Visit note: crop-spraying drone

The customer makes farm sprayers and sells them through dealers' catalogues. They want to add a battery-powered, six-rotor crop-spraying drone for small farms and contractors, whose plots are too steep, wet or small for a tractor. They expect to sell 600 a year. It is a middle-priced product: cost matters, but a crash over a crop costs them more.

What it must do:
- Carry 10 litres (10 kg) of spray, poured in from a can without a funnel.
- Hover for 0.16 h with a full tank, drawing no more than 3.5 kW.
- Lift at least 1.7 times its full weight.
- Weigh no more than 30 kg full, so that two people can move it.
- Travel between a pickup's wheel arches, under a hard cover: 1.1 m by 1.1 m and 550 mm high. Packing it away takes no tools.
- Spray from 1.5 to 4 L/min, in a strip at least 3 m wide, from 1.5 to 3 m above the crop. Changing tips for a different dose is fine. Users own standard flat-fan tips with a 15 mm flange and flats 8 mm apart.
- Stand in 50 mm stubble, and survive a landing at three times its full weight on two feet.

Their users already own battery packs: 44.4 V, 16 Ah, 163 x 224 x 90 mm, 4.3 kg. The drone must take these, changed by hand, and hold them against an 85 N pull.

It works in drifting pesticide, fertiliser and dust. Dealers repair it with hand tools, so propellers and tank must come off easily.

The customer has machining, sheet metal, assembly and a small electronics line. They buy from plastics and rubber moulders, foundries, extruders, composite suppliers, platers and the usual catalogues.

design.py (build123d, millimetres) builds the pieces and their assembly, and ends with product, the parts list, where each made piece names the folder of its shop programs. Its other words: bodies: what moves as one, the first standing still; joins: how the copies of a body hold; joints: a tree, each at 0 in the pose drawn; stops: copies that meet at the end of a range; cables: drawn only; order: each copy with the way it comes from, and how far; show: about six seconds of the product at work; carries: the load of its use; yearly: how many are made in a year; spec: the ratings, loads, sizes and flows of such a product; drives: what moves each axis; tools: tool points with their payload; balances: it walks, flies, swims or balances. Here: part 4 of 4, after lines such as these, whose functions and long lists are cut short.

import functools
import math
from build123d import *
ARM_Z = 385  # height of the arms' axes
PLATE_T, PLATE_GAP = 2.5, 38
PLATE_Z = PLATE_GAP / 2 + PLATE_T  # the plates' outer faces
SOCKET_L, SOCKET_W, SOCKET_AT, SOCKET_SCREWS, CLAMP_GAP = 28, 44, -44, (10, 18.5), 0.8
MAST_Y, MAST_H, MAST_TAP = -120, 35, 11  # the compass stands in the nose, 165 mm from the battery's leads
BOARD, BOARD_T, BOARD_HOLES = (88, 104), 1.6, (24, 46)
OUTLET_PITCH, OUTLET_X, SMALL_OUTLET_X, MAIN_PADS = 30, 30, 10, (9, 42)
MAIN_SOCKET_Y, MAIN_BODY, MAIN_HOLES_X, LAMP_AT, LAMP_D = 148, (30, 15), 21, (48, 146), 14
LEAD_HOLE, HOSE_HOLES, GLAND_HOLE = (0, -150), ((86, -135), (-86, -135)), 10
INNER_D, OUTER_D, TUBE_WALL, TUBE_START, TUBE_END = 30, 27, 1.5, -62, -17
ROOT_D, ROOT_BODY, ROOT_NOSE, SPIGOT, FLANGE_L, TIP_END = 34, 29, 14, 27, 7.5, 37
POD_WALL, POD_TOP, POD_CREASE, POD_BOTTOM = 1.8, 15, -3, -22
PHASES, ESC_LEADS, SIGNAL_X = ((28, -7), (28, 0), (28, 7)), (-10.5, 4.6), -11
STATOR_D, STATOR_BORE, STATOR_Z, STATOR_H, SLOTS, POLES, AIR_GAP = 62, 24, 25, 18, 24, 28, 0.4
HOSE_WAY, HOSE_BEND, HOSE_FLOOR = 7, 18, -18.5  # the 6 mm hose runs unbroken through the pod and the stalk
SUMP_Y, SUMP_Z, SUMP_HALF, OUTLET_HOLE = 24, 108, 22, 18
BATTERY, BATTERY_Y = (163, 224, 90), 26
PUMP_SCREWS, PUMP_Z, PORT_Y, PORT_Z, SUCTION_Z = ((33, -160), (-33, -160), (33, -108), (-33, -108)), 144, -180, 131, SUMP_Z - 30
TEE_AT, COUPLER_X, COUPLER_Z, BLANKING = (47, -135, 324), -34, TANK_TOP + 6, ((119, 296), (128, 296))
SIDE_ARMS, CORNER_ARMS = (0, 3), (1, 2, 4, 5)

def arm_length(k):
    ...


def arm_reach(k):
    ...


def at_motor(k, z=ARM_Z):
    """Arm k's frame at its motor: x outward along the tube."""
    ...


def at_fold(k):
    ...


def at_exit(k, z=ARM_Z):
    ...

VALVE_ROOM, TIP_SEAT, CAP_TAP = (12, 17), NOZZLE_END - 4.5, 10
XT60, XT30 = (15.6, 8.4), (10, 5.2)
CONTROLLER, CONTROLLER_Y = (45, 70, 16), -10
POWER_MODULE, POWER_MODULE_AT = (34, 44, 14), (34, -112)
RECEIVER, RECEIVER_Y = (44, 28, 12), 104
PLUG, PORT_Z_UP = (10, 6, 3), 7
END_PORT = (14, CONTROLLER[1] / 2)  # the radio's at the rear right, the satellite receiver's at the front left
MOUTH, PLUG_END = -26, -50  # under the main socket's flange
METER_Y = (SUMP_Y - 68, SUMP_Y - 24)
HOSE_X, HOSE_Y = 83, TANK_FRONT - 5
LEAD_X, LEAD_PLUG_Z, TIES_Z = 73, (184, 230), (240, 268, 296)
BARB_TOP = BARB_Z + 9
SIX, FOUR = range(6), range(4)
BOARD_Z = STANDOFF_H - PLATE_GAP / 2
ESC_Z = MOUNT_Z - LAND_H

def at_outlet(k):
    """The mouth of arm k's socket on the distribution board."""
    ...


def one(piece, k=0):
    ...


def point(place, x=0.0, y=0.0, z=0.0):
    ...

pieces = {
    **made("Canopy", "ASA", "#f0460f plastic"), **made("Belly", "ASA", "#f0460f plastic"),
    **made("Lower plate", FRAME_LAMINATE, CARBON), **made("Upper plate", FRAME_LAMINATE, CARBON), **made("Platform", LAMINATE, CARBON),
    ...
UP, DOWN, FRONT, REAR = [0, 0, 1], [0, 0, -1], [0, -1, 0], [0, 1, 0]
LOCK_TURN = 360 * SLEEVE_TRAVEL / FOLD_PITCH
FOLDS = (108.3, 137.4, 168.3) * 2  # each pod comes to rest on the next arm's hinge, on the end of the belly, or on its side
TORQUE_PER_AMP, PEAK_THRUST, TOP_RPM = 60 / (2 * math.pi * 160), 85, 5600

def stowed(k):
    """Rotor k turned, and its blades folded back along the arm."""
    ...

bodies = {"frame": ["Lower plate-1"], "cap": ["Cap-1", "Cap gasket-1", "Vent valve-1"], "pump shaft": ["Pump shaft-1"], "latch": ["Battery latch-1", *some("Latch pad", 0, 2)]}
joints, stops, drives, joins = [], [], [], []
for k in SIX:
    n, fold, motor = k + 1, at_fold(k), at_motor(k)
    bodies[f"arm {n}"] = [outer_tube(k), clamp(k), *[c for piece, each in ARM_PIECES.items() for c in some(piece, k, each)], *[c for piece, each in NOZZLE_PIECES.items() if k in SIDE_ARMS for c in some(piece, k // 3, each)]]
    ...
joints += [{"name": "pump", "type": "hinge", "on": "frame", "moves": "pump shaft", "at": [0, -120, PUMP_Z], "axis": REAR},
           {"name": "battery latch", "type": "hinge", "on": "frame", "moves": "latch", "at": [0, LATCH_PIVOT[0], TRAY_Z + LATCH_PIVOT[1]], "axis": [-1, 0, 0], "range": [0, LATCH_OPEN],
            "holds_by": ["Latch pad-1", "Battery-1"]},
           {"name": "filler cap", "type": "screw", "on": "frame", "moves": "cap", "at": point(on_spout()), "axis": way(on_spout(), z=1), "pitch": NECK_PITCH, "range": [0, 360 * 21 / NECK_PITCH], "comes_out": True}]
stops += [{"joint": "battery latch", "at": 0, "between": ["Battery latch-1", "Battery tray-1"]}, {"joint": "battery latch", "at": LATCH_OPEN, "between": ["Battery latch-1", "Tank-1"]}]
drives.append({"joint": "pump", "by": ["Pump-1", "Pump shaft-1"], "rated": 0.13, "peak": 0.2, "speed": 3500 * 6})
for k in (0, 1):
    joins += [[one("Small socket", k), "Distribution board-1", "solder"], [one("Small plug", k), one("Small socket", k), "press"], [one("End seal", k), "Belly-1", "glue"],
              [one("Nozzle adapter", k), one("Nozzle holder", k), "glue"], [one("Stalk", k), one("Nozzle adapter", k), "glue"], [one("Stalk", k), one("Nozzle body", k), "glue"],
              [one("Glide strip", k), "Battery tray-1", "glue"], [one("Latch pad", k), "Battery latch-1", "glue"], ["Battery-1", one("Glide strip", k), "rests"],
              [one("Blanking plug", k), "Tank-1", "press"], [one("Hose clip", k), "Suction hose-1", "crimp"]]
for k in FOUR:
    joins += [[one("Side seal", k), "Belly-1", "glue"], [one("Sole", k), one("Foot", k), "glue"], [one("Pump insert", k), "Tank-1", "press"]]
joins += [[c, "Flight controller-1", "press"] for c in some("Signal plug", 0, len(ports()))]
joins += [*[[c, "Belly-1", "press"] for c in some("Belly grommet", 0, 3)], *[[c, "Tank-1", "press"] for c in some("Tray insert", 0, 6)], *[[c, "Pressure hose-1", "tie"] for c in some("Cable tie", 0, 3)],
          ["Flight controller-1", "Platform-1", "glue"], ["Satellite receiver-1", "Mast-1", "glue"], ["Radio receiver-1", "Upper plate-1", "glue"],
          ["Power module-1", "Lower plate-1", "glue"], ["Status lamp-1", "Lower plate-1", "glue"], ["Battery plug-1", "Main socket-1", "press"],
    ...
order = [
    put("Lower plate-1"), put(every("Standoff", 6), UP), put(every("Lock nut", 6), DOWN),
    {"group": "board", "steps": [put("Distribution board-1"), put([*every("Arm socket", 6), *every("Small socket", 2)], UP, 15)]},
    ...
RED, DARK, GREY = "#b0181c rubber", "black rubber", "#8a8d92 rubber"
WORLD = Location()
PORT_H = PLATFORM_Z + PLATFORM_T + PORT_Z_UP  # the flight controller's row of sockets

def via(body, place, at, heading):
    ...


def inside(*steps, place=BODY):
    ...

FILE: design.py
def through_arm(k, y, z, *end):
    """From inside the body along arm k, at y and z off the tubes' axis, and on through points in the pod. Two loose turns in the inner tube are the 35 mm that the fold draws out."""
    ahead, arm, start, wide = (1, 0, 0), f"arm {k + 1}", SOCKET_AT + SOCKET_L / 2, 2.6
    step = (arm_length(k) - arm_reach(k) - ROOT_BODY - SPIGOT - start) / 10
    turns = [via("frame", at_exit(k) * Rot(90 * i, 0, 0), (start + (i + 1) * step, wide * y, wide * z), (step, -wide * z * math.pi / 2, wide * y * math.pi / 2)) for i in range(9)]
    return [via("frame", at_exit(k), (TUBE_START - 12, y, z), ahead), via("frame", at_exit(k), (start, y, z), ahead), *turns, *through_fold(k, y, z),
            via(arm, at_motor(k), (-70, y, z), ahead), *[via(arm, at_motor(k), at, heading) for at, heading in zip(end[::2], end[1::2])]]


def through_fold(k, y, z):
    return [via(body, at_fold(k), (x, y, z), (1, 0, 0)) for body, x in (("frame", -ROOT_BODY - SPIGOT), ("frame", -4), (f"arm {k + 1}", 4), (f"arm {k + 1}", TIP_END))]


def from_controller(side, y):
    """Out of the flight controller's side, and down through the platform."""
    return inside((side * (CONTROLLER[0] + PLUG[0]) / 2, y, PORT_H), (side, 0, 0), (side * 36, y, PORT_H), (side, 0, 0), (side * 48, y, PORT_H - 12), DOWN)


def down_the_tank(dx, dy):
    """From the belly's grommet hole, over the tank's front edge, to the in-line plug."""
    x, y = LEAD_HOLE
    return inside((x + dx, y + dy, ARM_Z - 16), DOWN, (x + dx, y + dy, ARM_Z - 40), DOWN, (14 + dx, -168 + dy, 326), (1, -1, -0.5), (44, -186 + dy, 322), (1, -0.5, -0.15),
                  (LEAD_X + dx, HOSE_Y + dy, 300), DOWN, (LEAD_X + dx, HOSE_Y + dy, LEAD_PLUG_Z[1]), DOWN, place=WORLD)


cables = []
for k in SIX:
    side, row = (1 if k in (0, 1, 5) else -1), (0, 1, 1, 0, -1, -1)[k]
    for s, colour in ((1, RED), (-1, DARK)):
        cables.append({"d": 4, "finish": colour, "through": [via("frame", at_outlet(k), (14, 3.6 * s, XT60[1] / 2), (1, 0, 0)),
                                                             *through_arm(k, 2.6 * s, 2.2, (TUBE_END - 8, 4.4 * s, 3), (1, 0, 0.1), (ESC_LEADS[0], ESC_LEADS[1] * s, ESC_Z - BOARD_T - 2), (1, 0, 0.6))]})
    cables.append({"d": 2, "finish": GREY, "through": [*from_controller(side, 8 * row - 4), *inside((side * 66, 14 * row - 4, 8), (side, 0.4 * row, 0)),
                                                       *through_arm(k, 0, 4, (TUBE_END, 0, 6), (1, 0, 0.3), (SIGNAL_X, 0, ESC_Z - BOARD_T - 1), (1, 0, 1))]})
    cables.append({"d": 12, "finish": "black fabric", "through": through_fold(k, 0, 0)})  # a braided sleeve guards the bundle at the fold, and pushes it back as the arm opens
    cables += [{"d": 2.5, "finish": DARK, "through": [via(f"arm {k + 1}", at_motor(k), (*p, z), DOWN) for z in (STATOR_Z - 2, ESC_Z)]} for p in PHASES]
for s, colour in ((1, RED), (-1, DARK)):
    battery_rear, outlet = BATTERY_Y + BATTERY[1] / 2, BOARD[1] / 2 + 9
    cables += [{"d": 6, "finish": colour, "through": inside((62 * s, battery_rear, 320), REAR, (42 * s, battery_rear + 26, 309), (-s, 0, -0.4), (7.5 * s, MAIN_SOCKET_Y, ARM_Z + BOARD_Z + PLUG_END), UP, place=WORLD)},
               {"d": 6, "finish": colour, "through": inside((7.5 * s, MAIN_SOCKET_Y, BOARD_Z + 7), UP, (5 * s, MAIN_SOCKET_Y - 21, 14.5), FRONT, (3.2 * s, 100, 14), FRONT, (5 * s, MAIN_PADS[1] + 23, 13), FRONT, (MAIN_PADS[0] * s, MAIN_PADS[1], BOARD_Z + BOARD_T), DOWN)},
               {"d": 2.5, "finish": colour, "through": [*inside((2.5 * s - SMALL_OUTLET_X, -outlet, BOARD_Z + 4), FRONT, (1.4 * s, LEAD_HOLE[1] + 12, -5), FRONT), *down_the_tank(1.4 * s, -1.2)]},
               {"d": 2.5, "finish": colour, "through": inside((LEAD_X + 1.4 * s, HOSE_Y - 1, LEAD_PLUG_Z[0]), DOWN, (56, -199, 146 - 1.4 * s), (-1, 0, 0), (16, -197, 164 - 1.4 * s), (-1, 0.2, 0.3), (4, -190, 163 - 1.4 * s), (-0.5, 1, 0), place=WORLD)},
               {"d": 2, "finish": colour, "through": inside((2.5 * s + SMALL_OUTLET_X, -outlet, BOARD_Z + 4), FRONT, (POWER_MODULE_AT[0] - 8 + 2.5 * s, POWER_MODULE_AT[1] + POWER_MODULE[1] / 2, -11), FRONT)},
               {"d": 6, "finish": DARK, "through": [*inside((TEE_AT[0] + 20 * s, *TEE_AT[1:]), (s, 0, 0), *[v for x in (COUPLER_X + 16, -66) if s < 0 for v in ((x, TEE_AT[1], COUPLER_Z), (s, 0, 0))],
                                                            (*HOSE_HOLES[s < 0], 344), UP, (*HOSE_HOLES[s < 0], 364), UP, place=WORLD),
                                                    *inside((86 * s, -114, 0), REAR, (88 * s, -36, -4), REAR),
                                                    *through_arm(0 if s > 0 else 3, 0, -2.4, (-HOSE_BEND, 0, POD_BOTTOM + HOSE_BEND), (1, 0, 0), (0, 0, POD_BOTTOM), DOWN, (0, 0, BARB_TOP), DOWN)]}]
cables += [
    {"d": 2, "finish": DARK, "through": [*from_controller(-1, -24), *inside((-44, -42, 6), FRONT, (0, LEAD_HOLE[1] + 14, -2), FRONT), *down_the_tank(0, 1.2)]},
    {"d": 2, "finish": DARK, "through": inside((LEAD_X, HOSE_Y + 1, LEAD_PLUG_Z[0]), DOWN, (54, -194, 149), (-1, 0, 0), (22, -186, 156), (-1, 0.5, 0), place=WORLD)},
    {"d": 2, "finish": DARK, "through": inside((8, sum(METER_Y) / 2, SUCTION_Z + 16), (1, 0, 0), (48, -90, 150), (0, -1, 0.5), (52, -170, 160), FRONT, (LEAD_X - 3, HOSE_Y, LEAD_PLUG_Z[0]), UP, place=WORLD)},
    {"d": 3, "finish": GREY, "through": [*from_controller(1, -24), *inside((46, -42, 4), FRONT, (POWER_MODULE_AT[0] + 8, POWER_MODULE_AT[1] + POWER_MODULE[1] / 2, -11), FRONT)]},
    {"d": 2, "finish": GREY, "through": [*from_controller(1, 18), *inside((42, 38, 6), REAR, (42, 100, 0), REAR, (LAMP_AT[0], LAMP_AT[1] - 12, 0), REAR, (*LAMP_AT, 6 - PLATE_GAP / 2), DOWN)]},
    {"d": 2, "finish": GREY, "through": inside((END_PORT[0], CONTROLLER_Y + END_PORT[1] + PLUG[0] / 2, PORT_H), REAR, (END_PORT[0], 68, PORT_H - 2), REAR, (12, RECEIVER_Y - RECEIVER[1] / 2, PLATE_Z + 7), REAR)},
    {"d": 3, "finish": DARK, "through": inside((0, MAST_Y + 25, PLATE_Z + MAST_H + 4), REAR, (-END_PORT[0], CONTROLLER_Y - END_PORT[1] - PLUG[0] / 2, PORT_H), REAR)},
]

product = {
    "name": "Six-rotor crop spraying drone, 10 litres",
    "yearly": 600,
    "pieces": pieces, "bodies": bodies, "joins": joins, "joints": joints, "stops": stops, "drives": drives, "order": order, "cables": cables,
    "balances": True,
    "tools": [{"on": "Tank-1", "at": [0, 0, 230], "payload_kg": 10}],
    "carries": [{"on": ["Tank-1"], "newtons": 160}],  # liquid, pack and pump
    "show": [{"move": {**{f"rotor {k + 1}": 1080 for k in SIX}, "pump": 1440}, "seconds": 3, "steady": True},
             {"move": {name: value + 1080 for k in SIX for name, value in stowed(k).items() if name.startswith("rotor")}, "seconds": 0.8},
             {"move": {**{name: value for k in SIX for name, value in stowed(k).items() if name.startswith("blade")}, **{f"lock {k + 1}": LOCK_TURN for k in SIX}}, "seconds": 1.2},
             {"move": {f"fold {k + 1}": FOLDS[k] - 3 for k in SIX}, "seconds": 1.8}],
    # The two tips pass 4.3 L/min at 2.5 bar and 2.7 at 1 bar; a pair of 110-03 covers 1.4 to 2.4.
    "spec": {"grams": 14600, "size": [None, None, 480], "volts": 44.4, "watts": 3500, "run_hours": 0.16,
             "loads": [{"on": one("Hub", k), "newtons": PEAK_THRUST, "way": UP} for k in (0, 1)] + [{"on": "Battery latch-1", "newtons": 85, "way": REAR}],
             "flows": [{"of": "water", "bar": 3.5, "in": [0, SUMP_Y, SUMP_Z - 8], "out": [TEE_AT[0] + 18, *TEE_AT[1:]], "bore": 4},
                       *[{"of": "water", "bar": 3.5, "in": point(at_motor(k), z=BARB_TOP - 1), "out": point(at_motor(k), z=TIP_SEAT - 4.5), "bore": 1.5} for k in SIDE_ARMS]]},
}
